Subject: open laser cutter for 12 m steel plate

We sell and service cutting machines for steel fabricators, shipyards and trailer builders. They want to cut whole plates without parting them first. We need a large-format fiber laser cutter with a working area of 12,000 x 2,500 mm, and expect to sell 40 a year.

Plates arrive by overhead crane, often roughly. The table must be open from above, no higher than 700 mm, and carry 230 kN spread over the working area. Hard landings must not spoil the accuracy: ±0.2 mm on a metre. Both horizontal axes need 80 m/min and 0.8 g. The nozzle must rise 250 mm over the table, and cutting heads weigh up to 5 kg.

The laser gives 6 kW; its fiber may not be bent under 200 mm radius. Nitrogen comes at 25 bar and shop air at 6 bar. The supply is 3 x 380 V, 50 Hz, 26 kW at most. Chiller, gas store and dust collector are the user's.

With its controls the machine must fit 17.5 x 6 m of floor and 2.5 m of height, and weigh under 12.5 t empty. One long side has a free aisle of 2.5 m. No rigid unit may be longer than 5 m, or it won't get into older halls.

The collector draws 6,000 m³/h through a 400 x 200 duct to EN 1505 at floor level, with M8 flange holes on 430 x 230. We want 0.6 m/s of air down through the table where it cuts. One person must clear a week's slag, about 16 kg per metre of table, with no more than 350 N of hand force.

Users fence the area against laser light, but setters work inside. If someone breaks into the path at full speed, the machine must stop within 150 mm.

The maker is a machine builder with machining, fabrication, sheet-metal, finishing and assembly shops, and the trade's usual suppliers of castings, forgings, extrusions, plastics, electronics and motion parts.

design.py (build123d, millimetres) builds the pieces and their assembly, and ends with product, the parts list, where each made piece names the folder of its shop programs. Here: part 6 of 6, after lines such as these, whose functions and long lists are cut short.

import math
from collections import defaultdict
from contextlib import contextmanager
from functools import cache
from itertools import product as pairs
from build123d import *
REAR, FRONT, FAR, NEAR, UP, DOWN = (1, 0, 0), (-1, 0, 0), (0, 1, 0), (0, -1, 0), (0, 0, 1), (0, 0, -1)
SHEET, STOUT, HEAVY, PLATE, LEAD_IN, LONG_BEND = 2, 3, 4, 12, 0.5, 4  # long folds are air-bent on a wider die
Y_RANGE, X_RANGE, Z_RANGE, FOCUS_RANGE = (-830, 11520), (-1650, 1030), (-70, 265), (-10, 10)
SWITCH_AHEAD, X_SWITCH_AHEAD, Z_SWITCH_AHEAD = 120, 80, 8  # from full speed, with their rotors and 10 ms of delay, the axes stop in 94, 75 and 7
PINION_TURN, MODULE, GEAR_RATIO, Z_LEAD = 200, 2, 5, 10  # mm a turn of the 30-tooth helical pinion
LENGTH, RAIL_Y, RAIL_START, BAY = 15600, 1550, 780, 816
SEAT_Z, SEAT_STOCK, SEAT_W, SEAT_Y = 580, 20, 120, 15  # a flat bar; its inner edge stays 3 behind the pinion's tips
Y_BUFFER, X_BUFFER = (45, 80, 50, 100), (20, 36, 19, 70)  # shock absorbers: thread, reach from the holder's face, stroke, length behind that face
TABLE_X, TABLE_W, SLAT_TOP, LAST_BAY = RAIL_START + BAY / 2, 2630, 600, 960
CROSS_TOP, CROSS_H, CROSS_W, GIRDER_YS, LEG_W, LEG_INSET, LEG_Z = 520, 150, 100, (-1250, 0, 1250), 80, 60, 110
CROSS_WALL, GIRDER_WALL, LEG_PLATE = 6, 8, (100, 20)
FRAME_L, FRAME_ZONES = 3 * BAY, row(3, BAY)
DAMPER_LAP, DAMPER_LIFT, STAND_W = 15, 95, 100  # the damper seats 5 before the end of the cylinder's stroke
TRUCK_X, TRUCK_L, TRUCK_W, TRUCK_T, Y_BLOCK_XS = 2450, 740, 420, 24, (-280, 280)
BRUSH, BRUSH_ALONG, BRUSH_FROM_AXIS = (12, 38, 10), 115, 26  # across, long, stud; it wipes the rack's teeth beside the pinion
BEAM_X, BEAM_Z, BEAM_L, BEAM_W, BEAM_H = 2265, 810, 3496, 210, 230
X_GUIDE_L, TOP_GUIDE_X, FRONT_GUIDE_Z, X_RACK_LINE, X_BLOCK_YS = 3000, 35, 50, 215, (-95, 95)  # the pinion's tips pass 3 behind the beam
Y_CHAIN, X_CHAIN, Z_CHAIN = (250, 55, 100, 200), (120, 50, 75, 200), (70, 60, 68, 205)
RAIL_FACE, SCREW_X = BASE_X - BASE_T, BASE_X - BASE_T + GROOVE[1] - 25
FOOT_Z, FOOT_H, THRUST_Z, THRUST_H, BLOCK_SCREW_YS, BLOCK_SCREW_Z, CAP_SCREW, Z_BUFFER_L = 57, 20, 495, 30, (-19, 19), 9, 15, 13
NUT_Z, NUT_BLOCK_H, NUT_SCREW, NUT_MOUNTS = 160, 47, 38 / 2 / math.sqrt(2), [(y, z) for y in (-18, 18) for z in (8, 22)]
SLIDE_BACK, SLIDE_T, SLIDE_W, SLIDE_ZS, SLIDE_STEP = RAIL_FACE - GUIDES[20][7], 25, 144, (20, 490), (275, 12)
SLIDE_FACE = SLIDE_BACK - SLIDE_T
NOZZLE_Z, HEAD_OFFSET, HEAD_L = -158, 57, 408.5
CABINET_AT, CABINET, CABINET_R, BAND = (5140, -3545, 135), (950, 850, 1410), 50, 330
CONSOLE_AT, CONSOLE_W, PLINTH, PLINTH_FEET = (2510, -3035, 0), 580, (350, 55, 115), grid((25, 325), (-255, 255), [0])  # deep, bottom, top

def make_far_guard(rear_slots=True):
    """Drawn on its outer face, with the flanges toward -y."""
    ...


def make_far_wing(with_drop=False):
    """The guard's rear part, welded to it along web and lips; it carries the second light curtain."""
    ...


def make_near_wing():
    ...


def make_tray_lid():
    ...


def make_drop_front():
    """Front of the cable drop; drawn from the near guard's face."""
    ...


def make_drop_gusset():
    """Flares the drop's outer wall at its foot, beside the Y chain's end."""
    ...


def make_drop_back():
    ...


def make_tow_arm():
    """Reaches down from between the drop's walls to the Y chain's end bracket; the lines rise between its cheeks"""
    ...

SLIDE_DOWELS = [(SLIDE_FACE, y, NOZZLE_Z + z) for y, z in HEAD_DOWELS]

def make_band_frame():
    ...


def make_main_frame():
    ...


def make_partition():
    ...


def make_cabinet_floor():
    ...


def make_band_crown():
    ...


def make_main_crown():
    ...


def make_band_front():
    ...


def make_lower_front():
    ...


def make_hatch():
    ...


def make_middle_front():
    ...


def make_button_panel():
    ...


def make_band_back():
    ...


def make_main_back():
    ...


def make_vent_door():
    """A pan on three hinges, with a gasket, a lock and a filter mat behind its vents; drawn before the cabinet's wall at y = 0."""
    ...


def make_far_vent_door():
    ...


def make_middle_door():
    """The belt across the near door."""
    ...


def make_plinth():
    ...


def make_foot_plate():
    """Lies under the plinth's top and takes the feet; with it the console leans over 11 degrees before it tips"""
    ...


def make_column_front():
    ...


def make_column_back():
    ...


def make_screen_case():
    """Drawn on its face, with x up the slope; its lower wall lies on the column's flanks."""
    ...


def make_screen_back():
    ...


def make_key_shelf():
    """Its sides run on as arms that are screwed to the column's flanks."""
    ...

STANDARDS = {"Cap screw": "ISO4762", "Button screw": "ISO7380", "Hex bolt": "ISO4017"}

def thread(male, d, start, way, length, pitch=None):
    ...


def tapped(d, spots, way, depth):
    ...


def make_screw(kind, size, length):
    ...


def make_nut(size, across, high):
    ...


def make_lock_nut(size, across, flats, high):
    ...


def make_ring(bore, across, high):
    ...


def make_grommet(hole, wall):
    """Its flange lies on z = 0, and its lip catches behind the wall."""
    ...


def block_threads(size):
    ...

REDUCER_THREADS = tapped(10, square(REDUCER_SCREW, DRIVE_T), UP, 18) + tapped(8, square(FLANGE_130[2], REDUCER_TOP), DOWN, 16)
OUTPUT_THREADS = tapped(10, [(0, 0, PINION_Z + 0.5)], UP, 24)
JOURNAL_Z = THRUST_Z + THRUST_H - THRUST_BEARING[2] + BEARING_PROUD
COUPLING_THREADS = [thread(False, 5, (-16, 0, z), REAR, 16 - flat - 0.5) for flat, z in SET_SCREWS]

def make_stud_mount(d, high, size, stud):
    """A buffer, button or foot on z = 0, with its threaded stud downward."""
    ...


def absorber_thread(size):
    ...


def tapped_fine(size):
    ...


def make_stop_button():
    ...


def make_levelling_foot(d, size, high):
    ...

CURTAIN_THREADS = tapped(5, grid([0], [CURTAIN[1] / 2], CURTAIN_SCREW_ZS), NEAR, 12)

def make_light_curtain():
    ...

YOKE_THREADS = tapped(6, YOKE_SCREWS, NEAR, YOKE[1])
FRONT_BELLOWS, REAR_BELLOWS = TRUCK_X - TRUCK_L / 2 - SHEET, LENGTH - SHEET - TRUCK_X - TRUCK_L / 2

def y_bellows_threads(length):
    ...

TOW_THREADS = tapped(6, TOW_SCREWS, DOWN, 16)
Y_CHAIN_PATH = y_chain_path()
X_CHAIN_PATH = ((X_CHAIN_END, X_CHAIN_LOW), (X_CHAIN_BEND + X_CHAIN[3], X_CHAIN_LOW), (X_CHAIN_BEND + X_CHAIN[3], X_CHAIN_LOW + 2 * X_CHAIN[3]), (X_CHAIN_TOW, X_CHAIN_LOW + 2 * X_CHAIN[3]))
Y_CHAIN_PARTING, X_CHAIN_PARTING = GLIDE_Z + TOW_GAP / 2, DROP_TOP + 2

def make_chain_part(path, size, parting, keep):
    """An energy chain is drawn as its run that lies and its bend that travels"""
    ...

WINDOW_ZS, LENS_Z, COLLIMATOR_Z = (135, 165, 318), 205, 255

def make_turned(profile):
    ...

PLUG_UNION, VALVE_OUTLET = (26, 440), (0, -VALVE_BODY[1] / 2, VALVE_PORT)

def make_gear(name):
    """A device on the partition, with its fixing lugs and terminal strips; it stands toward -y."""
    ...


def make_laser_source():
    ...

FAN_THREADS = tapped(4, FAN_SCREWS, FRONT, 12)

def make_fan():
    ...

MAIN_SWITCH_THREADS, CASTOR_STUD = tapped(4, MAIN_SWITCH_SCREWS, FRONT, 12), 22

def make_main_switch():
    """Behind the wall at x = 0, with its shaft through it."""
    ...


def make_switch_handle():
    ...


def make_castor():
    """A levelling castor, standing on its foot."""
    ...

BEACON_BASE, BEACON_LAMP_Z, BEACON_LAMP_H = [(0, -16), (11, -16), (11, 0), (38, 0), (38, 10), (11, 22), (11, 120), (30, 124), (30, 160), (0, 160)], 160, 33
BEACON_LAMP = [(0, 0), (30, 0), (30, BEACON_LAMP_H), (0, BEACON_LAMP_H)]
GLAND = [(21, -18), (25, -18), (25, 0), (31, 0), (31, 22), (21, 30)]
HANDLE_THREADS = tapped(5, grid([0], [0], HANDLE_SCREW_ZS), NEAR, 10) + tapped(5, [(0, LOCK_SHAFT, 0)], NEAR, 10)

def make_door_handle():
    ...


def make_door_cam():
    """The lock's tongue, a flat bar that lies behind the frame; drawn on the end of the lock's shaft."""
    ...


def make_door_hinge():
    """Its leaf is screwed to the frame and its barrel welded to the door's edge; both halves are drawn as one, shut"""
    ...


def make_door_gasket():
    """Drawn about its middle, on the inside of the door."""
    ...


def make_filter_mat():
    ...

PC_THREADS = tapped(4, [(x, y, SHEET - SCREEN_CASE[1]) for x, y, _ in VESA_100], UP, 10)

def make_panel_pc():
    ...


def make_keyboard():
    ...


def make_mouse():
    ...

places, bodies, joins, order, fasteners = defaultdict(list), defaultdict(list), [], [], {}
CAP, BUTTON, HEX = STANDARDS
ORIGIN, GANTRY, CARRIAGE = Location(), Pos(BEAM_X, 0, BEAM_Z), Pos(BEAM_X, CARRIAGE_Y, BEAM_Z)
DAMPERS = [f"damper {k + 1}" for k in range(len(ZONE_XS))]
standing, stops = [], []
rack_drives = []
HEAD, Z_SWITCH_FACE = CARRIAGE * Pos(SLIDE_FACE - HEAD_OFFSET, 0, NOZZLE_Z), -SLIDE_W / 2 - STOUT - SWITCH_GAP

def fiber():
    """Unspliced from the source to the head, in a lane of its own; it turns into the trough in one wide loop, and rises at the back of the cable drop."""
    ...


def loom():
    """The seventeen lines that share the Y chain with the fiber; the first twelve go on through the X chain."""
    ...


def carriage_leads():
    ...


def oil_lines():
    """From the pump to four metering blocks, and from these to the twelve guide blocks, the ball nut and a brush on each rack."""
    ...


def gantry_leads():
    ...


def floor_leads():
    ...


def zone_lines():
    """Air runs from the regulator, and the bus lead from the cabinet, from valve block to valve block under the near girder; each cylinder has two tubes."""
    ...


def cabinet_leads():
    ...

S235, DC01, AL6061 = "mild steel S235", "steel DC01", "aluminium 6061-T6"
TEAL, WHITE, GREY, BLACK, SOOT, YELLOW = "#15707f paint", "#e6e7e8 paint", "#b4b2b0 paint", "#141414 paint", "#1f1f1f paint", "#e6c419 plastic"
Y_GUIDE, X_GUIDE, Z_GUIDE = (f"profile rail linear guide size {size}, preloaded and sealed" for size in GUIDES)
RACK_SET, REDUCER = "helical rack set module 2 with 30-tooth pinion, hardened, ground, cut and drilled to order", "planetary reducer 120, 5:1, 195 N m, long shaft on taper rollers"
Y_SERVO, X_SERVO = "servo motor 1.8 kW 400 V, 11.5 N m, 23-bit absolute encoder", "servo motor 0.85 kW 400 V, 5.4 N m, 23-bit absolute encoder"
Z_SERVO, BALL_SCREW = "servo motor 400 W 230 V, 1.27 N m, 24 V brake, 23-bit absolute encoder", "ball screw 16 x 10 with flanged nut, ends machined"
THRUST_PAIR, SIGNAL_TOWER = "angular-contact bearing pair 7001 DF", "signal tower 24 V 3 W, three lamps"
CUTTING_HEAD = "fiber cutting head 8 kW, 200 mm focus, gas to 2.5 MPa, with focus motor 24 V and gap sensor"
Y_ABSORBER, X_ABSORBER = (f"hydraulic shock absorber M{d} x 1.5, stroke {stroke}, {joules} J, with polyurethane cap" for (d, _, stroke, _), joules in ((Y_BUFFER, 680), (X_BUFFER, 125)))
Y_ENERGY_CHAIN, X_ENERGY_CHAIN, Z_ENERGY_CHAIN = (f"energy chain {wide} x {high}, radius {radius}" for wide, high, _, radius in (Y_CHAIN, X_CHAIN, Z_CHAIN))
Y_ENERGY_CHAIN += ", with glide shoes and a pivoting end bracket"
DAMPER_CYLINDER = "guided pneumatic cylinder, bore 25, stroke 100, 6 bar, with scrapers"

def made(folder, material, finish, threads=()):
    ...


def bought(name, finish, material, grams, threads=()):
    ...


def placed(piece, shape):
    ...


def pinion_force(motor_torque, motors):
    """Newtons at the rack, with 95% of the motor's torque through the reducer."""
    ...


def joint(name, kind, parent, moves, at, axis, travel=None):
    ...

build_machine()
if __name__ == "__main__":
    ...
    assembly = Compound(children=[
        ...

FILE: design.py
        *placed("Grommet 18x4", make_grommet(18, HEAVY)),  # Grommet 18x4
        *placed("Near wing", make_near_wing()),  # Near wing
        *placed("Light curtain", make_light_curtain()),  # Light curtain
        *placed("Lock nut M4", make_lock_nut(4, 7, 3.2, 5)),  # Lock nut M4
        *placed("Far guard", make_far_guard()),  # Far guard
        *placed("Far wing", make_far_wing()),  # Far wing
        *placed("Drop front", make_drop_front()),  # Drop front
        *placed("Drop back", make_drop_back()),  # Drop back
        *placed("Tow arm", make_tow_arm()),  # Tow arm
        *placed("Drop gusset", make_drop_gusset()),  # Drop gusset
        *placed("Tray lid", make_tray_lid()),  # Tray lid
        *placed("X chain run", make_chain_part(X_CHAIN_PATH, X_CHAIN, X_CHAIN_PARTING, Keep.BOTTOM)),  # X chain run
        *placed("X chain bend", make_chain_part(X_CHAIN_PATH, X_CHAIN, X_CHAIN_PARTING, Keep.TOP)),  # X chain bend
        *placed("Lock nut M6", make_lock_nut(6, 10, 5.2, 7)),  # Lock nut M6
        *placed("Y chain run", make_chain_part(Y_CHAIN_PATH, Y_CHAIN, Y_CHAIN_PARTING, Keep.BOTTOM)),  # Y chain run
        *placed("Y chain bend", make_chain_part(Y_CHAIN_PATH, Y_CHAIN, Y_CHAIN_PARTING, Keep.TOP)),  # Y chain bend
        *placed("Cabinet floor", make_cabinet_floor()),  # Cabinet floor
        *placed("Band frame", make_band_frame()),  # Band frame
        *placed("Main frame", make_main_frame()),  # Main frame
        *placed("Partition", make_partition()),  # Partition
        *placed("Band front", make_band_front()),  # Band front
        *placed("Button panel", make_button_panel()),  # Button panel
        *placed("Lower front", make_lower_front()),  # Lower front
        *placed("Middle front", make_middle_front()),  # Middle front
        *placed("Band back", make_band_back()),  # Band back
        *placed("Band crown", make_band_crown()),  # Band crown
        *placed("Main back", make_main_back()),  # Main back
        *placed("Main crown", make_main_crown()),  # Main crown
        *placed("Castor", make_castor()),  # Castor
        *placed("Nut M12", make_nut(12, 18, 10.8)),  # Nut M12
        *placed("Cable gland", make_turned(GLAND)),  # Cable gland
        *placed("Gland nut", make_nut(50, 60, 8)),  # Gland nut
        *placed("Main switch", make_main_switch()),  # Main switch
        *placed("Switch handle", make_switch_handle()),  # Switch handle
        *placed("Stop button", make_stop_button()),  # Stop button
        *placed("Ring nut", make_ring(22, 30, 6)),  # Ring nut
        *placed("Push button", make_stud_mount(29, 12, 22, 40)),  # Push button
        *placed("Beacon base", make_turned(BEACON_BASE)),  # Beacon base
        *placed("Green lamp", make_turned(BEACON_LAMP)),  # Green lamp
        *placed("Yellow lamp", make_turned(BEACON_LAMP)),  # Yellow lamp
        *placed("Red lamp", make_turned(BEACON_LAMP)),  # Red lamp
        *placed("Fan", make_fan()),  # Fan
        *placed("Laser source", make_laser_source()),  # Laser source
        *placed("Y servo drive", make_gear("Y servo drive")),  # Y servo drive
        *placed("X servo drive", make_gear("X servo drive")),  # X servo drive
        *placed("Z servo drive", make_gear("Z servo drive")),  # Z servo drive
        *placed("Height controller", make_gear("Height controller")),  # Height controller
        *placed("Breaker group", make_gear("Breaker group")),  # Breaker group
        *placed("Contactor", make_gear("Contactor")),  # Contactor
        *placed("Safety relay", make_gear("Safety relay")),  # Safety relay
        *placed("Power supply", make_gear("Power supply")),  # Power supply
        *placed("Line filter", make_gear("Line filter")),  # Line filter
        *placed("Terminal board", make_gear("Terminal board")),  # Terminal board
        *placed("Drive breakers", make_gear("Drive breakers")),  # Drive breakers
        *placed("Fuse block", make_gear("Fuse block")),  # Fuse block
        *placed("Braking resistor", make_gear("Braking resistor")),  # Braking resistor
        *placed("Hatch", make_hatch()),  # Hatch
        *placed("Vent door", make_vent_door()),  # Vent door
        *placed("Far vent door", make_far_vent_door()),  # Far vent door
        *placed("Middle door", make_middle_door()),  # Middle door
        *placed("Door hinge", make_door_hinge()),  # Door hinge
        *placed("Door gasket", make_door_gasket()),  # Door gasket
        *placed("Filter mat", make_filter_mat()),  # Filter mat
        *placed("Door cam", make_door_cam()),  # Door cam
        *placed("Door handle", make_door_handle()),  # Door handle
        *placed("Plinth", make_plinth()),  # Plinth
        *placed("Foot plate", make_foot_plate()),  # Foot plate
        *placed("Column front", make_column_front()),  # Column front
        *placed("Column back", make_column_back()),  # Column back
        *placed("Screen case", make_screen_case()),  # Screen case
        *placed("Screen back", make_screen_back()),  # Screen back
        *placed("Grommet 40x4", make_grommet(40, HEAVY)),  # Grommet 40x4
        *placed("Grommet 40x2", make_grommet(40, SHEET)),  # Grommet 40x2
        *placed("Console foot", make_levelling_foot(45, 8, PLINTH[2] - 5)),  # Console foot
        *placed("Start button", make_stud_mount(26, 3, 22, 40)),  # Start button
        *placed("Panel PC", make_panel_pc()),  # Panel PC
        *placed("Key shelf", make_key_shelf()),  # Key shelf
        *placed("Keyboard", make_keyboard()),  # Keyboard
        *placed("Mouse", make_mouse()),  # Mouse
        *placed("Hex bolt M20x180", make_screw(HEX, 20, 180)),  # Hex bolt M20x180
        *placed("Hex bolt M10x25", make_screw(HEX, 10, 25)),  # Hex bolt M10x25
        *placed("Cap screw M8x25", make_screw(CAP, 8, 25)),  # Cap screw M8x25
        *placed("Cap screw M6x25", make_screw(CAP, 6, 25)),  # Cap screw M6x25
        *placed("Cap screw M12x20", make_screw(CAP, 12, 20)),  # Cap screw M12x20
        *placed("Hex bolt M10x16", make_screw(HEX, 10, 16)),  # Hex bolt M10x16
        *placed("Button screw M8x16", make_screw(BUTTON, 8, 16)),  # Button screw M8x16
        *placed("Button screw M6x12", make_screw(BUTTON, 6, 12)),  # Button screw M6x12
        *placed("Cap screw M5x8", make_screw(CAP, 5, 8)),  # Cap screw M5x8
        *placed("Button screw M5x8", make_screw(BUTTON, 5, 8)),  # Button screw M5x8
        *placed("Cap screw M6x30", make_screw(CAP, 6, 30)),  # Cap screw M6x30
        *placed("Cap screw M12x35", make_screw(CAP, 12, 35)),  # Cap screw M12x35
        *placed("Cap screw M8x35", make_screw(CAP, 8, 35)),  # Cap screw M8x35
        *placed("Cap screw M10x25", make_screw(CAP, 10, 25)),  # Cap screw M10x25
        *placed("Cap screw M10x40", make_screw(CAP, 10, 40)),  # Cap screw M10x40
        *placed("Cap screw M6x35", make_screw(CAP, 6, 35)),  # Cap screw M6x35
        *placed("Cap screw M8x40", make_screw(CAP, 8, 40)),  # Cap screw M8x40
        *placed("Button screw M5x10", make_screw(BUTTON, 5, 10)),  # Button screw M5x10
        *placed("Hex bolt M10x50", make_screw(HEX, 10, 50)),  # Hex bolt M10x50
        *placed("Cap screw M4x30", make_screw(CAP, 4, 30)),  # Cap screw M4x30
        *placed("Cap screw M4x12", make_screw(CAP, 4, 12)),  # Cap screw M4x12
        *placed("Cap screw M3x10", make_screw(CAP, 3, 10)),  # Cap screw M3x10
        *placed("Cap screw M6x16", make_screw(CAP, 6, 16)),  # Cap screw M6x16
        *placed("Cap screw M3x16", make_screw(CAP, 3, 16)),  # Cap screw M3x16
        *placed("Cap screw M5x20", make_screw(CAP, 5, 20)),  # Cap screw M5x20
        *placed("Cap screw M5x50", make_screw(CAP, 5, 50)),  # Cap screw M5x50
        *placed("Cap screw M5x16", make_screw(CAP, 5, 16)),  # Cap screw M5x16
        *placed("Cap screw M5x25", make_screw(CAP, 5, 25)),  # Cap screw M5x25
        *placed("Cap screw M5x30", make_screw(CAP, 5, 30)),  # Cap screw M5x30
        *placed("Button screw M4x10", make_screw(BUTTON, 4, 10)),  # Button screw M4x10
        *placed("Cap screw M6x20", make_screw(CAP, 6, 20)),  # Cap screw M6x20
        *placed("Cap screw M4x8", make_screw(CAP, 4, 8)),  # Cap screw M4x8
        *placed("Button screw M4x8", make_screw(BUTTON, 4, 8)),  # Button screw M4x8
        *placed("Cap screw M8x16", make_screw(CAP, 8, 16)),  # Cap screw M8x16
        *placed("Button screw M4x12", make_screw(BUTTON, 4, 12)),  # Button screw M4x12
        *placed("Hex bolt M8x12", make_screw(HEX, 8, 12)),  # Hex bolt M8x12
        *placed("Button screw M4x16", make_screw(BUTTON, 4, 16)),  # Button screw M4x16
        *placed("Cap screw M8x12", make_screw(CAP, 8, 12)),  # Cap screw M8x12
    ])
    racks = {"near": "Y rack-1", "far": f"Y rack-{len(places['Y rack']) // 2 + 1}", "X": "X rack-1"}
    sense = {"near": -1, "far": 1, "X": 1}  # by the side of the pinion that its rack lies on
    product = {
        "name": "Large-format fiber laser cutter 12,000 x 2,500",
        "yearly": 40,
        "pieces": {
            "Floor plate": made("floor_plate", S235, BLACK),
            "Foot pad": made("foot_pad", S235, BLACK),
            "Floor duct": made("floor_duct", DC01, BLACK),
            "Aisle cover": made("aisle_cover", S235, BLACK),
            "Rail tube": made("rail_tube", S235, TEAL),
            "Guide seat": made("guide_seat", S235, "steel"),
            "Shoulder bar": made("shoulder_bar", S235, "steel"),
            "Foot bar": made("foot_bar", S235, TEAL),
            "End plate": made("end_plate", S235, TEAL),
            "Buffer post": made("buffer_post", S235, TEAL),
            "Switch bracket": made("switch_bracket", S235, GREY),
            "Trough arm": made("trough_arm", S235, GREY),
            "Duct pad": made("duct_pad", S235, WHITE),
            "Rear rail tube": made("rear_rail_tube", S235, TEAL),
            "Rear guide seat": made("rear_guide_seat", S235, "steel"),
            "Rear shoulder bar": made("rear_shoulder_bar", S235, "steel"),
            "Tie tube": made("tie_tube", S235, TEAL),
            "Tie strut": made("tie_strut", S235, TEAL),
            "Tie brace": made("tie_brace", S235, TEAL),
            "Splice plate": made("splice_plate", S235, TEAL),
            "Front root": made("front_root", S235, TEAL),
            "Front cheek": made("front_cheek", S235, TEAL),
            "Front tray": made("front_tray", DC01, WHITE),
            "Rear root": made("rear_root", S235, WHITE),
            "Rear cheek": made("rear_cheek", S235, WHITE),
            "Rear tray": made("rear_tray", DC01, WHITE),
            "Duct": made("duct", S235, WHITE),
            "Duct clip": made("duct_clip", S235, WHITE),
            "Rear duct": made("rear_duct", S235, WHITE),
            "Junction box": made("junction_box", DC01, WHITE),
            "Junction end": made("junction_end", DC01, WHITE),
            "Tie cover": made("tie_cover", DC01, WHITE),
            "Trough": made("trough", DC01, GREY),
            "Anchor trough": made("anchor_trough", DC01, GREY),
            "Inlet trough": made("inlet_trough", DC01, GREY),
            "Last trough": made("last_trough", DC01, GREY),
            "Glide deck": made("glide_deck", DC01, GREY),
            "Girder": made("girder", S235, SOOT),
            "End cross tube": made("end_cross_tube", S235, SOOT),
            "Cross tube": made("cross_tube", S235, SOOT),
            "Comb": made("comb", S235, SOOT),
            "Ridge": made("ridge", S235, "blackened steel"),  # left bare, in its dark mill scale
            "Girder shield": made("girder_shield", S235, "blackened steel"),
            "Leg": made("leg", S235, SOOT),
            "Leg plate": made("leg_plate", S235, SOOT, tapped(20, [(0, 0, 0)], DOWN, LEG_PLATE[1])),
            "Panel rib": made("panel_rib", S235, SOOT),
            "Last girder": made("last_girder", S235, SOOT),
            "Last comb": made("last_comb", S235, SOOT),
            "Fume duct": made("fume_duct", DC01, SOOT),
            "Cylinder stand": made("cylinder_stand", S235, SOOT),
            "Fume duct top": made("fume_duct_top", DC01, SOOT),
            "Fume duct cap": made("fume_duct_cap", DC01, SOOT),
            "Outlet cap": made("outlet_cap", DC01, SOOT),
            "Fume sleeve": made("fume_sleeve", DC01, SOOT),
            "Front zone wall": made("front_zone_wall", S235, SOOT),
            "Rear zone wall": made("rear_zone_wall", S235, SOOT),
            "End shelf": made("end_shelf", S235, SOOT),
            "Zone damper": made("zone_damper", S235, SOOT),
            "Outlet duct": made("outlet_duct", DC01, SOOT),
            "Outlet top": made("outlet_top", DC01, SOOT),
            "Outlet flange": made("outlet_flange", S235, SOOT),
            "Duct shield": made("duct_shield", S235, "blackened steel"),  # left bare, in its dark mill scale
            "Slag drawer": made("slag_drawer", S235, SOOT),
            "Slat": made("slat", S235, "blackened steel"),  # left bare, in its dark mill scale
            "Front panel": made("front_panel", DC01, WHITE),
            "Crossbeam": made("crossbeam", "aluminium 6063-T6", "aluminium"),
            "Near truck plate": made("near_truck_plate", S235, GREY),
            "Riser side": made("riser_side", S235, GREY),
            "Riser rib": made("riser_rib", S235, GREY),
            "Riser cap": made("riser_cap", S235, GREY),
            "Far truck plate": made("far_truck_plate", S235, GREY),
            "Reducer plate": made("reducer_plate", AL6061, "aluminium"),
            "Pinion washer": made("pinion_washer", S235, "blackened steel"),
            "Jack block": made("jack_block", S235, "blackened steel"),
            "Pinion guard": made("pinion_guard", DC01, GREY),
            "Truck skirt": made("truck_skirt", S235, GREY),
            "X stop block": made("x_stop_block", AL6061, "aluminium"),
            "Carriage deck": made("carriage_deck", AL6061, "aluminium"),
            "X striker": made("x_striker", S235, "blackened steel"),
            "Carriage face": made("carriage_face", AL6061, "aluminium"),
            "Junction board": made("junction_board", "FR4", "green plastic"),
            "Bulkhead": made("bulkhead", DC01, TEAL),
            "Z base": made("z_base", AL6061, "aluminium"),
            "Nut block": made("nut_block", AL6061, "aluminium"),
            "Thrust block": made("thrust_block", AL6061, "aluminium"),
            "Bearing cap": made("bearing_cap", S235, "blackened steel"),
            "Bearing spacer": made("bearing_spacer", S235, "blackened steel"),
            "Foot block": made("foot_block", AL6061, "aluminium"),
            "Z motor plate": made("z_motor_plate", AL6061, "aluminium"),
            "Z slide": made("z_slide", AL6061, "aluminium"),
            "Z cam": made("z_cam", S235, "blackened steel"),
            "Z cover": made("z_cover", DC01, WHITE),
            "Z cover lid": made("z_cover_lid", DC01, WHITE),
            "Far side": made("far_side", DC01, TEAL),
            "Near side": made("near_side", DC01, TEAL),
            "Side strip": made("side_strip", DC01, TEAL),
            "Switch strip": made("switch_strip", DC01, TEAL),
            "Valve shelf": made("valve_shelf", DC01, WHITE),
            "Chain ledge": made("chain_ledge", DC01, WHITE),
            "Canopy": made("canopy", DC01, WHITE),
            "Valve pod": made("valve_pod", DC01, WHITE),
            "Canopy lid": made("canopy_lid", DC01, WHITE),
            "Pod lid": made("pod_lid", DC01, WHITE),
            "Chain tray": made("chain_tray", DC01, TEAL),
            "Tray arm": made("tray_arm", S235, TEAL),
            "Truck hood": made("truck_hood", DC01, GREY),
            "Near guard": made("near_guard", S235, WHITE),
            "Guard rib": made("guard_rib", S235, WHITE),
            "Near wing": made("near_wing", S235, WHITE),
            "Far guard": made("far_guard", S235, WHITE),
            "Far wing": made("far_wing", S235, WHITE),
            "Drop front": made("drop_front", DC01, TEAL),
            "Drop back": made("drop_back", DC01, TEAL),
            "Tow arm": made("tow_arm", DC01, TEAL),
            "Drop gusset": made("drop_gusset", DC01, TEAL),
            "Tray lid": made("tray_lid", DC01, TEAL),
            "Cabinet floor": made("cabinet_floor", S235, WHITE),
            "Band frame": made("band_frame", DC01, TEAL),
            "Main frame": made("band_frame", DC01, WHITE),
            "Partition": made("partition", DC01, WHITE),
            "Band front": made("band_front", DC01, TEAL),

            "Button panel": made("button_panel", DC01, WHITE),
            "Lower front": made("lower_front", DC01, WHITE),
            "Middle front": made("middle_front", DC01, WHITE),
            "Band back": made("band_back", DC01, TEAL),
            "Band crown": made("band_crown", DC01, TEAL),
            "Main back": made("main_back", DC01, WHITE),
            "Main crown": made("main_crown", DC01, WHITE),
            "Hatch": made("hatch", DC01, WHITE),
            "Vent door": made("vent_door", DC01, WHITE),
            "Far vent door": made("far_vent_door", DC01, WHITE),
            "Middle door": made("middle_door", DC01, WHITE),
            "Plinth": made("plinth", S235, WHITE),
            "Foot plate": made("foot_plate", S235, WHITE),
            "Column front": made("column_front", DC01, WHITE),
            "Column back": made("column_back", DC01, TEAL),
            "Screen case": made("screen_case", DC01, WHITE),
            "Screen back": made("screen_back", DC01, WHITE),
            "Key shelf": made("key_shelf", DC01, TEAL),
            "Pleated bellows Y front": bought("flame-resistant way bellows 250 x 80, front run", "black fabric", "fabric", 6000, y_bellows_threads(FRONT_BELLOWS)),
            "Pleated bellows Y rear": bought("flame-resistant way bellows 250 x 80, rear run", "black fabric", "fabric", 9000, y_bellows_threads(REAR_BELLOWS)),
            "Pleated bellows X near": bought("flame-resistant beam bellows 286 x 280, near side", "black fabric", "fabric", 3000),
            "Pleated bellows X far": bought("flame-resistant beam bellows 286 x 280, far side", "black fabric", "fabric", 3000),
            "Clinch nut M6": {"bought": "CLINCH M6"},
            "Nut M20": {"bought": "ISO4032 M20"},
            "Washer M10": {"bought": "ISO7089 M10"},
            "Splice dowel": {"bought": "ISO2338 12x22"},
            "Y rail": bought(Y_GUIDE, "steel", "steel", 18200),
            "Y rack": bought(RACK_SET, "blackened steel", "steel", 8300),
            "Short Y rail": bought(Y_GUIDE, "steel", "steel", 6400),
            "Short Y rack": bought(RACK_SET, "blackened steel", "steel", 5900),
            "Y block": bought(Y_GUIDE, "steel", "steel", 880, block_threads(30)),
            "Y damper": bought(Y_ABSORBER, "zinc steel", "steel", 1360, absorber_thread(Y_BUFFER)),
            "Y buffer": bought(Y_ABSORBER, YELLOW, "TPU", 15),
            "Y buffer nut": bought("lock nut M45 x 1.5", "zinc steel", "steel", 73, tapped_fine(Y_BUFFER[0])),
            "Proximity switch": bought("inductive proximity switch M12 x 1, 24 V, 4 mm, with M12 plug", "chrome", "brass", 45, [thread(True, 12, (0, 0, 0), DOWN, 85, 1)]),
            "Thin nut": {"bought": "ISO4035 M12x1"},
            "Grommet 16x2": bought("EPDM cable grommet for a 16 mm hole in a 2 mm wall", "black rubber", "rubber", 1),
            "Grommet 26x2": bought("EPDM cable grommet for a 26 mm hole in a 2 mm wall", "black rubber", "rubber", 2),
            "Clinch nut M5": {"bought": "CLINCH M5"},
            "Manifold": bought("bulkhead manifold, three gas and two water unions, 3 MPa", "aluminium", "aluminium", 800),
            "Table foot": bought("levelling foot M20 x 110, base 80, 25 kN", "blackened steel", "steel", 800, [thread(True, 20, (0, 0, LEG_Z + 20), DOWN, LEG_Z)]),
            "Damper cylinder": bought(DAMPER_CYLINDER, "aluminium", "aluminium", 1150),
            "Damper rod": bought(DAMPER_CYLINDER, "steel", "steel", 850, YOKE_THREADS),
            "Valve block": bought("pneumatic valve block with bus node, three 5/2 solenoid valves 24 V 1 W, IP65", "aluminium", "aluminium", 650),
            "Air regulator": bought("compressed-air filter regulator G1/4, set to 6 bar, with bracket", "aluminium", "aluminium", 350),
            "X rail": bought(X_GUIDE, "steel", "steel", 9600),
            "X rack": bought(RACK_SET, "blackened steel", "steel", 12200),
            "Beam dowel": {"bought": "ISO2338 8x30"},
            "Rail pin": {"bought": "ISO2338 4x16"},
            "Washer M8": {"bought": "ISO7089 M8"},
            "Reducer case": bought(REDUCER, "aluminium", "steel", 5200, REDUCER_THREADS),
            "Reducer output": bought(REDUCER, "steel", "steel", 2000, OUTPUT_THREADS),
            "Reducer input": bought(REDUCER, "steel", "steel", 500),
            "Pinion": bought(RACK_SET, "steel", "steel", 630),
            "Nut M8": {"bought": "ISO4032 M8"},
            "Y motor": bought(Y_SERVO, BLACK, "aluminium", 6400),
            "Y motor rotor": bought(Y_SERVO, "steel", "steel", 2200),
            "X block": bought(X_GUIDE, "steel", "steel", 510, block_threads(25)),
            "X damper": bought(X_ABSORBER, "zinc steel", "steel", 150, absorber_thread(X_BUFFER)),
            "X buffer": bought(X_ABSORBER, YELLOW, "TPU", 1.5),
            "X buffer nut": bought("lock nut M20 x 1.5", "zinc steel", "steel", 9, tapped_fine(X_BUFFER[0])),
            "Flat switch": bought("flat inductive proximity switch 32 x 20 x 8, 24 V, 5 mm", "black plastic", "PA12", 20),
            "Oil pump": bought("central lubrication pump 24 V 20 W, 0.8 l, three outlets", "light grey plastic", "PA6", 1900),
            "Oil distributor": bought("metering oil distributor, six outlets and a way through", "aluminium", "aluminium", 90),
            "Oil brush": bought("rack oiling brush with hollow M8 stud", "brass", "brass", 30, [thread(True, 8, (0, 0, 0), DOWN, BRUSH[2])]),
            "Water block": bought("water distributor, flow and return, 10 mm to two 6 mm each, 1 MPa", "aluminium", "aluminium", 80),
            "Grommet 26x3": bought("EPDM cable grommet for a 26 mm hole in a 3 mm wall", "black rubber", "rubber", 2),
            "Sensor box": bought("sensor distribution box 24 V, nine M12 sockets", "yellow plastic", "PA6-GF30", 450),
            "X motor": bought(X_SERVO, BLACK, "aluminium", 4100),
            "X motor rotor": bought(X_SERVO, "steel", "steel", 1400),
            "Board spacer": bought("spacer sleeve 3.2 x 6 x 8", "black plastic", "PA6", 0.2),
            "Z rail": bought(Z_GUIDE, "steel", "steel", 1280),
            "Z block": bought(Z_GUIDE, "steel", "steel", 300, block_threads(20)),
            "Ball screw": bought(BALL_SCREW, "steel", "steel", 680, [thread(True, 12, (0, 0, JOURNAL_Z + 32), DOWN, 15, 1)]),
            "Ball nut": bought(BALL_SCREW, "steel", "steel", 220),
            "Z buffer": bought("polyurethane ring buffer 18 x 29 x 13", YELLOW, "TPU", 4),
            "Thrust inner ring": bought(THRUST_PAIR, "steel", "steel", 16),
            "Thrust outer ring": bought(THRUST_PAIR, "steel", "steel", 28),
            "Bearing locknut": bought("bearing locknut M12 x 1 with locking screw", "blackened steel", "steel", 12, [thread(False, 12, (0, 0, 0), UP, 7, 1)]),
            "Foot inner ring": {"bought": "BEARING 6000"},
            "Foot outer ring": {"bought": "BEARING 6000"},
            "Coupling": bought("flexible disc coupling 32 x 40, bores 10 and 14, 6 N m", "aluminium", "aluminium", 70, COUPLING_THREADS),
            "Z motor": bought(Z_SERVO, BLACK, "aluminium", 1350),
            "Z motor rotor": bought(Z_SERVO, "steel", "steel", 350),
            "Set screw": {"bought": "ISO4026 M5x8"},
            "Head dowel": {"bought": "ISO2338 5x16"},
            "Head diamond pin": bought("diamond locating pin, hardened, shank 4 p6 x 11, tip 4.97 x 5", "steel", "steel", 1.6),
            "Head body": bought(CUTTING_HEAD, "#2a2a2c paint", "aluminium", 2300),
            "Head cone": bought(CUTTING_HEAD, "steel", "aluminium", 250),
            "Ceramic ring": bought(CUTTING_HEAD, "white plastic", "ceramic", 20),
            "Nozzle": bought(CUTTING_HEAD, "copper", "copper", 12),
            "Fiber socket": bought(CUTTING_HEAD, "steel", "steel", 300),
            "Protective window": bought(CUTTING_HEAD, "clear", "glass", 5),
            "Focus lens": bought(CUTTING_HEAD, "clear", "glass", 20),
            "Collimator": bought(CUTTING_HEAD, "aluminium", "aluminium", 80),
            "Fiber plug": bought("QBH fiber plug, water-cooled, with locking clip", "chrome", "steel", 350),
            "Clinch nut M4": {"bought": "CLINCH M4"},
            "Grommet 9x2": bought("EPDM cable grommet for a 9 mm hole in a 2 mm wall", "black rubber", "rubber", 0.5),
            "Gas regulator": bought("proportional gas regulator 24 V 4 W, 0 to 10 V, 3 MPa", "aluminium", "aluminium", 450),
            "Gas valve": bought("gas solenoid valve 24 V 8 W, 3 MPa", "brass", "brass", 480, [thread(False, 12, VALVE_OUTLET, FAR, 11, 1.5)]),
            "Check valve": bought("gas check valve M12 x 1.5 with tee, 4 MPa, cleaned for oxygen", "brass", "brass", 110, [thread(True, 12, (0, 0, 0), DOWN, 8, 1.5)]),
            "Z chain": bought(Z_ENERGY_CHAIN, "black plastic", "PA6-GF30", 1200),
            "Z chain end": bought(Z_ENERGY_CHAIN, "black plastic", "PA6-GF30", 750),
            "Grommet 18x4": bought("EPDM cable grommet for a 18 mm hole in a 4 mm wall", "black rubber", "rubber", 1.5),
            "Light curtain": bought("safety light curtain type 4, 24 V, 340 mm field", YELLOW, "aluminium", 550, CURTAIN_THREADS),
            "Lock nut M4": {"bought": "ISO10511 M4"},
            "X chain run": bought(X_ENERGY_CHAIN, "black plastic", "PA6-GF30", 3800),
            "X chain bend": bought(X_ENERGY_CHAIN, "black plastic", "PA6-GF30", 3700),
            "Lock nut M6": {"bought": "ISO7040 M6"},
            "Y chain run": bought(Y_ENERGY_CHAIN, "black plastic", "PA6-GF30", 24900),
            "Y chain bend": bought(Y_ENERGY_CHAIN, "black plastic", "PA6-GF30", 5700, TOW_THREADS),
            "Castor": bought("levelling castor with M12 stud, 250 kg", "#9a958c paint", "aluminium", 1100, [thread(True, 12, (0, 0, CABINET_AT[2]), UP, CASTOR_STUD)]),
            "Nut M12": {"bought": "ISO4032 M12"},
            "Cable gland": bought("split cable gland M50 x 1.5 with insert to suit", "black plastic", "PA6", 70, [thread(True, 50, (0, 0, 0), DOWN, 18, 1.5)]),
            "Gland nut": bought("gland lock nut M50 x 1.5", "black plastic", "PA6", 12, [thread(False, 50, (0, 0, 0), UP, 8, 1.5)]),
            "Main switch": bought("load-break main switch 400 V 63 A, rear mounting", "dark grey plastic", "PA6-GF30", 330, MAIN_SWITCH_THREADS),
            "Switch handle": bought("lockable rotary handle with front plate 66 x 66", "red plastic", "PA6", 60),
            "Stop button": bought("emergency stop button 22 mm, two break contacts 24 V 6 A", "red plastic", "PA6", 60, [thread(True, 22, (0, 0, 0), DOWN, 16, 1.5)]),
            "Ring nut": bought("ring nut M22 x 1.5", "black plastic", "PA6", 3, [thread(False, 22, (0, 0, 0), UP, 6, 1.5)]),
            "Push button": bought("lit push button 22 mm 24 V", "dark green plastic", "PA6", 35, [thread(True, 22, (0, 0, 0), DOWN, 16, 1.5)]),
            "Beacon base": bought(SIGNAL_TOWER, "light grey plastic", "PC", 220, [thread(True, 22, (0, 0, 0), DOWN, 16, 1.5)]),
            "Green lamp": bought(SIGNAL_TOWER, "green plastic", "PC", 40),
            "Yellow lamp": bought(SIGNAL_TOWER, "yellow plastic", "PC", 40),
            "Red lamp": bought(SIGNAL_TOWER, "red plastic", "PC", 40),
            "Fan": bought("fan 120 x 38, 24 V 10 W, with filter guard", "black plastic", "PBT-GF30", 320, FAN_THREADS),
            "Laser source": bought("fiber laser source 6 kW, 380 V 18 kW, water-cooled, two-channel safety interlock", "light grey paint", "steel", 95000),
            "Y servo drive": bought("servo drive 400 V 2 kW, 8.4 A rated, 20 A peak, safe torque off", "dark grey plastic", "PC-ABS V0", 2700),
            "X servo drive": bought("servo drive 400 V 1 kW, 3.5 A rated, 8.5 A peak, safe torque off", "dark grey plastic", "PC-ABS V0", 2200),
            "Z servo drive": bought("servo drive 230 V 400 W, 2.8 A rated, 9.3 A peak, safe torque off", "dark grey plastic", "PC-ABS V0", 1000),
            "Height controller": bought("capacitive height controller 24 V", "dark grey plastic", "PC-ABS V0", 600),
            "Breaker group": bought("branch breakers 32, 25 and 6 A with neutral and earth rails", "dark grey plastic", "PC-ABS V0", 2400),
            "Contactor": bought("contactor 400 V 40 A, coil 24 V, with mirror contact", "dark grey plastic", "PC-ABS V0", 1100),
            "Safety relay": bought("two-channel safety relay 24 V, contacts 4 A at once and after 0.3 s", "dark grey plastic", "PC-ABS V0", 350),
            "Power supply": bought("power supply 24 V 10 A", "dark grey plastic", "PC-ABS V0", 1000),
            "Line filter": bought("three-phase line filter 30 A", "dark grey plastic", "PC-ABS V0", 1800),
            "Terminal board": bought("motion controller terminal unit 24 V, four axes", "dark grey plastic", "PC-ABS V0", 700),
            "Drive breakers": bought("drive breakers 10, 10, 6 and 6 A", "dark grey plastic", "PC-ABS V0", 1300),
            "Fuse block": bought("fuse block 24 V, six ways, 2 and 4 A", "dark grey plastic", "PC-ABS V0", 250),
            "Braking resistor": bought("braking resistor 60 ohm 300 W in an aluminium case", "aluminium", "aluminium", 650),
            "Door handle": bought("swing handle lock 30 x 120 with key", "light grey paint", "zinc", 190, HANDLE_THREADS),
            "Door cam": bought("lock tongue 45 mm", "zinc steel", "steel", 35),
            "Door hinge": bought("cabinet door hinge 84 long, one leaf to weld on", "zinc steel", "steel", 90),
            "Door gasket": bought("EPDM foam door gasket 18 x 20, drawn squeezed to 15", "black rubber", "foam", 190),
            "Filter mat": bought("filter foam mat G3, 460 x 450 x 10", "white fabric", "foam", 60),
            "Grommet 40x4": bought("EPDM cable grommet for a 40 mm hole in a 4 mm wall", "black rubber", "rubber", 4),
            "Grommet 40x2": bought("EPDM cable grommet for a 40 mm hole in a 2 mm wall", "black rubber", "rubber", 3),
            "Console foot": bought("levelling foot M8 x 100, base 45", "dark grey plastic", "steel", 70, [thread(True, 8, (0, 0, PLINTH[2] - 5), DOWN, 98)]),
            "Start button": bought("flush push button 22 mm 24 V, starts the PC", "chrome", "steel", 40, [thread(True, 22, (0, 0, 0), DOWN, 16, 1.5)]),
            "Panel PC": bought("industrial panel PC 22 inch, 24 V 60 W, VESA 100", "black plastic", "aluminium", 6500, PC_THREADS),
            "Keyboard": bought("USB keyboard", "black plastic", "ABS", 500),
            "Mouse": bought("USB mouse", "black plastic", "ABS", 90),
            **{name: {"bought": f"{STANDARDS[kind]} M{size}x{length}"} for name, (kind, size, length) in fasteners.items()},
        },
        "bodies": bodies,
        # Welds are MAG fillets on the frames and TIG seams on the sheet, the corners of the folded boxes too.
        # Every screw that rides on the gantry is set with thread locker.
        "joins": joins,
        "tolerances": {
            # Both pin holes of the slide are reamed in one set-up; the head's maker holds 90 and 75 within 0.01, and the diamond pin takes up 0.06.
            "Z slide": {"general": "ISO 2768-mK", "datums": [[SLIDE_FACE, 0, SLIDE_STEP[0]], *map(list, SLIDE_DOWELS)],
                        "features": [{"at": list(spot), "size": "H7", "position": 0.04} for spot in SLIDE_DOWELS]},
            "together": [["Splice plate", tube] for tube in ("Rail tube", "Rear rail tube")],
        },
        "joints": [
            joint("Y", "slide", "frame", "gantry", Pos(TRUCK_X, 0, SEAT_Z), REAR, Y_RANGE),
            joint("X", "slide", "gantry", "carriage", CARRIAGE * Pos(TOP_GUIDE_X, 0, BEAM_H), FAR, X_RANGE),
            joint("Z", "slide", "carriage", "slide", CARRIAGE * Pos(SCREW_X, 0, NUT_Z), UP, Z_RANGE),
            joint("focus", "slide", "slide", "collimator", HEAD * Pos(0, 0, COLLIMATOR_Z), UP, FOCUS_RANGE),
            joint("Z screw", "hinge", "carriage", "Z screw", CARRIAGE * Pos(SCREW_X, 0, THRUST_Z), UP),
            *[joint(f"{name} {part}", "hinge", parent, f"{name} {part}", at, UP) for _, name, parent, at in rack_drives for part in ("pinion", "rotor")],
            *[joint(name, "slide", "frame", name, at, NEAR, (0, DAMPER_LIFT)) for name, at in zip(DAMPERS, places["Damper cylinder"])],
        ],
        "couples": [
            *[{"follows": f"{name} pinion", "drive": axis, "ratio": sense[name] * 360 / PINION_TURN, "between": [f"Pinion-{k}", racks[name]], "unit": True} for k, (axis, name, _, _) in enumerate(rack_drives, 1)],
            *[{"follows": f"{name} rotor", "drive": f"{name} pinion", "ratio": GEAR_RATIO, "between": [f"Reducer input-{k}", f"Reducer output-{k}"], "unit": True} for k, (_, name, _, _) in enumerate(rack_drives, 1)],
            {"follows": "Z screw", "drive": "Z", "ratio": -360 / Z_LEAD, "between": ["Ball screw-1", "Ball nut-1"], "unit": True},
        ],
        "drives": [
            {"joint": "Y", "by": ["Y motor-1", "Y motor rotor-1"], "rated": pinion_force(11.5, 2), "peak": pinion_force(28.7, 2), "speed": 1333},
            {"joint": "X", "by": ["X motor-1", "X motor rotor-1"], "rated": pinion_force(5.4, 1), "peak": pinion_force(14.2, 1), "speed": 1333},
            {"joint": "Z", "by": ["Z motor-1", "Z motor rotor-1"], "rated": 715, "peak": 2150, "speed": 500, "brake": True},
            {"joint": "focus", "by": ["Head body-1", "Collimator-1"], "rated": 20, "peak": 40, "speed": 100},
            *[{"joint": name, "by": [f"Damper cylinder-{k}", f"Damper rod-{k}"], "rated": 225, "peak": 290, "speed": 200} for k, name in enumerate(DAMPERS, 1)],
        ],
        "stops": [
            *[{"joint": "Y", "at": end, "between": ["Near truck plate-1", f"Y buffer-{k}"]} for k, end in enumerate(Y_RANGE, 1)],
            *[{"joint": "X", "at": end, "between": ["X striker-1", f"X buffer-{2 * k - 1}"]} for k, end in enumerate(X_RANGE, 1)],
            *[{"joint": "Z", "at": end, "between": ["Ball nut-1", f"Z buffer-{k}"]} for k, end in zip((2, 1), Z_RANGE)],
            *[{"joint": "focus", "at": end, "between": ["Collimator-1", "Head body-1"]} for end in FOCUS_RANGE],
            *[{"joint": name, "at": 0, "between": [f"Zone damper-{k + 1}", f"Fume duct-{k // len(FRAME_ZONES) + 1}"]} for k, name in enumerate(DAMPERS)],
            *[{"joint": name, "at": DAMPER_LIFT, "between": [f"Damper rod-{k}", f"Damper cylinder-{k}"]} for k, name in enumerate(DAMPERS, 1)],
        ],
        "slings": [[f"Pleated bellows Y {end}-{k}", "frame", "gantry"] for end in ("front", "rear") for k in (1, 2)] + [[f"Pleated bellows X {side}-1", "gantry", "carriage"] for side in ("near", "far")],
        # Supply: 3 x 380 V with neutral and earth, 42 A on 5 x 10 mm2, through the main switch to the branch breakers.
        #   Earth: from the breakers' earth rail to the stud in the cabinet's floor, by straps to the doors, to the near rail and each table frame, and in the motor leads to the gantry.
        #   380 V, 32 A on 6 mm2: laser source; its power signal comes from the terminal unit, and its interlock from the safety relay.
        #   380 V, 25 A on 6 mm2: line filter, two contactors in a row, and a breaker for each servo drive on 1.5 mm2: 10 A for each Y, 6 A for X and for Z.
        #     Y: 2 x 20 A peak on 4 x 2.5 mm2, with a braking resistor each; X: 8.5 A on 4 x 1.5 mm2; Z: 230 V, 9.3 A on 4 x 1 mm2. X and Z brake into the drives' own resistors.
        #     Each motor has a power lead (orange) and an encoder lead (green) to its drive, through the chains.
        #   24 V, 10 A, through the fuse block: 4 A for the terminal unit with signal tower, buttons, Y switches, valve blocks and the console's PC; 2 A each for the height controller and the fans;
        #     2 A for the safety relay and the contactors; and, over the relay's terminals, 2 A for the sensor box and 4 A for the carriage.
        #   Carriage: by the supply lead (2 x 1.5 mm2) to the junction board: Z brake, three gas valves (each on a MOSFET with its diode), gas regulator, focus motor and three Z switches.
        #     The control lead carries only signals; pressure and focus have a return of their own. The gap sensor's amplifier has a coaxial lead to the height controller.
        #   Sensor box: by the gantry lead: four light curtains, two X switches and the oil pump. The Y switches reach the terminal unit through the near duct.
        #   Valve blocks: by the bus lead, 0.3 A. The controller opens the damper of the zone under the head, from the Y encoders; without power the valves shut them all.
        # Each stop button by its own lead, and the light curtains by the gantry lead, open both channels of the safety relay (stop category 1).
        #   At once it opens both channels of the source's interlock, and each drive's quick-stop input: the gantry stands after 0.15 s and 120 mm, 240 short of the curtain.
        #   After 0.3 s it opens safe torque off at each drive, both contactors, whose mirror contacts it watches, and the carriage's supply: the gas shuts and the brake closes.
        #   The terminal unit is only told.
        # Plugs, ring lugs and the chains' cable combs are not drawn
        # Gas and water for the head come from the manifold in the trough, the gas in hoses for 3 MPa; the source has two hoses of its own. The head's 10 mm hoses lose 1.3 bar at 4 l/min.
        # Shop air for the dampers comes in at the regulator beside the fume outlet, where the dust collector draws 6,000 m3/h.
        "cables": loom() + [fiber()] + carriage_leads() + oil_lines() + gantry_leads() + floor_leads() + cabinet_leads() + zone_lines(),
        "tools": [{"on": "Nozzle-1", "at": list(HEAD.position), "payload_kg": 5}],
        "order": order,  # cables are pulled in before the lids and the Z cover close; the X chain is fed along its tray link by link
        "show": [
            {"move": {"Z": Z_RANGE[1] - 2 * Z_SWITCH_AHEAD}, "seconds": 0.6},
            {"move": {"Y": 1200, "X": -100}, "seconds": 1},
            {"move": {"Z": SLAT_TOP + 4 - BEAM_Z - NOZZLE_Z, "focus": -6, "damper 3": DAMPER_LIFT}, "seconds": 0.6},
            {"move": {"Y": 2200, "damper 3": 0, "damper 4": DAMPER_LIFT}, "seconds": 0.75, "steady": True},
            {"move": {"Y": 3200, "damper 4": 0, "damper 5": DAMPER_LIFT}, "seconds": 0.75, "steady": True},
            {"move": {"X": -1000}, "seconds": 0.8, "steady": True},
            {"move": {"Y": 2200, "damper 5": 0, "damper 4": DAMPER_LIFT}, "seconds": 0.75, "steady": True},
            {"move": {"Y": 1200, "damper 4": 0, "damper 3": DAMPER_LIFT}, "seconds": 0.75, "steady": True},
            {"move": {"X": -100}, "seconds": 0.8, "steady": True},
            {"move": {"Z": 0, "focus": 0}, "seconds": 0.3},
            {"move": {"Y": 0, "X": 0, "damper 3": 0}, "seconds": 1},
        ],
        "stands": False,
        "mounted": standing,
        "carries": [{"on": [f"Slat-{k + 1}" for k in range(len(places["Slat"]))], "newtons": 230000}],  # a full plate, 100 thick
        "spec": {"size": [LENGTH, None, 2050], "grams": 10_000_000, "volts": 380, "watts": 26000,
                 "flows": [{"of": "nitrogen", "bar": 25, "in": list((HEAD * Pos(0, 0, 128)).position), "out": list((HEAD * Pos(0, 0, 1)).position), "bore": 2}]},
    }
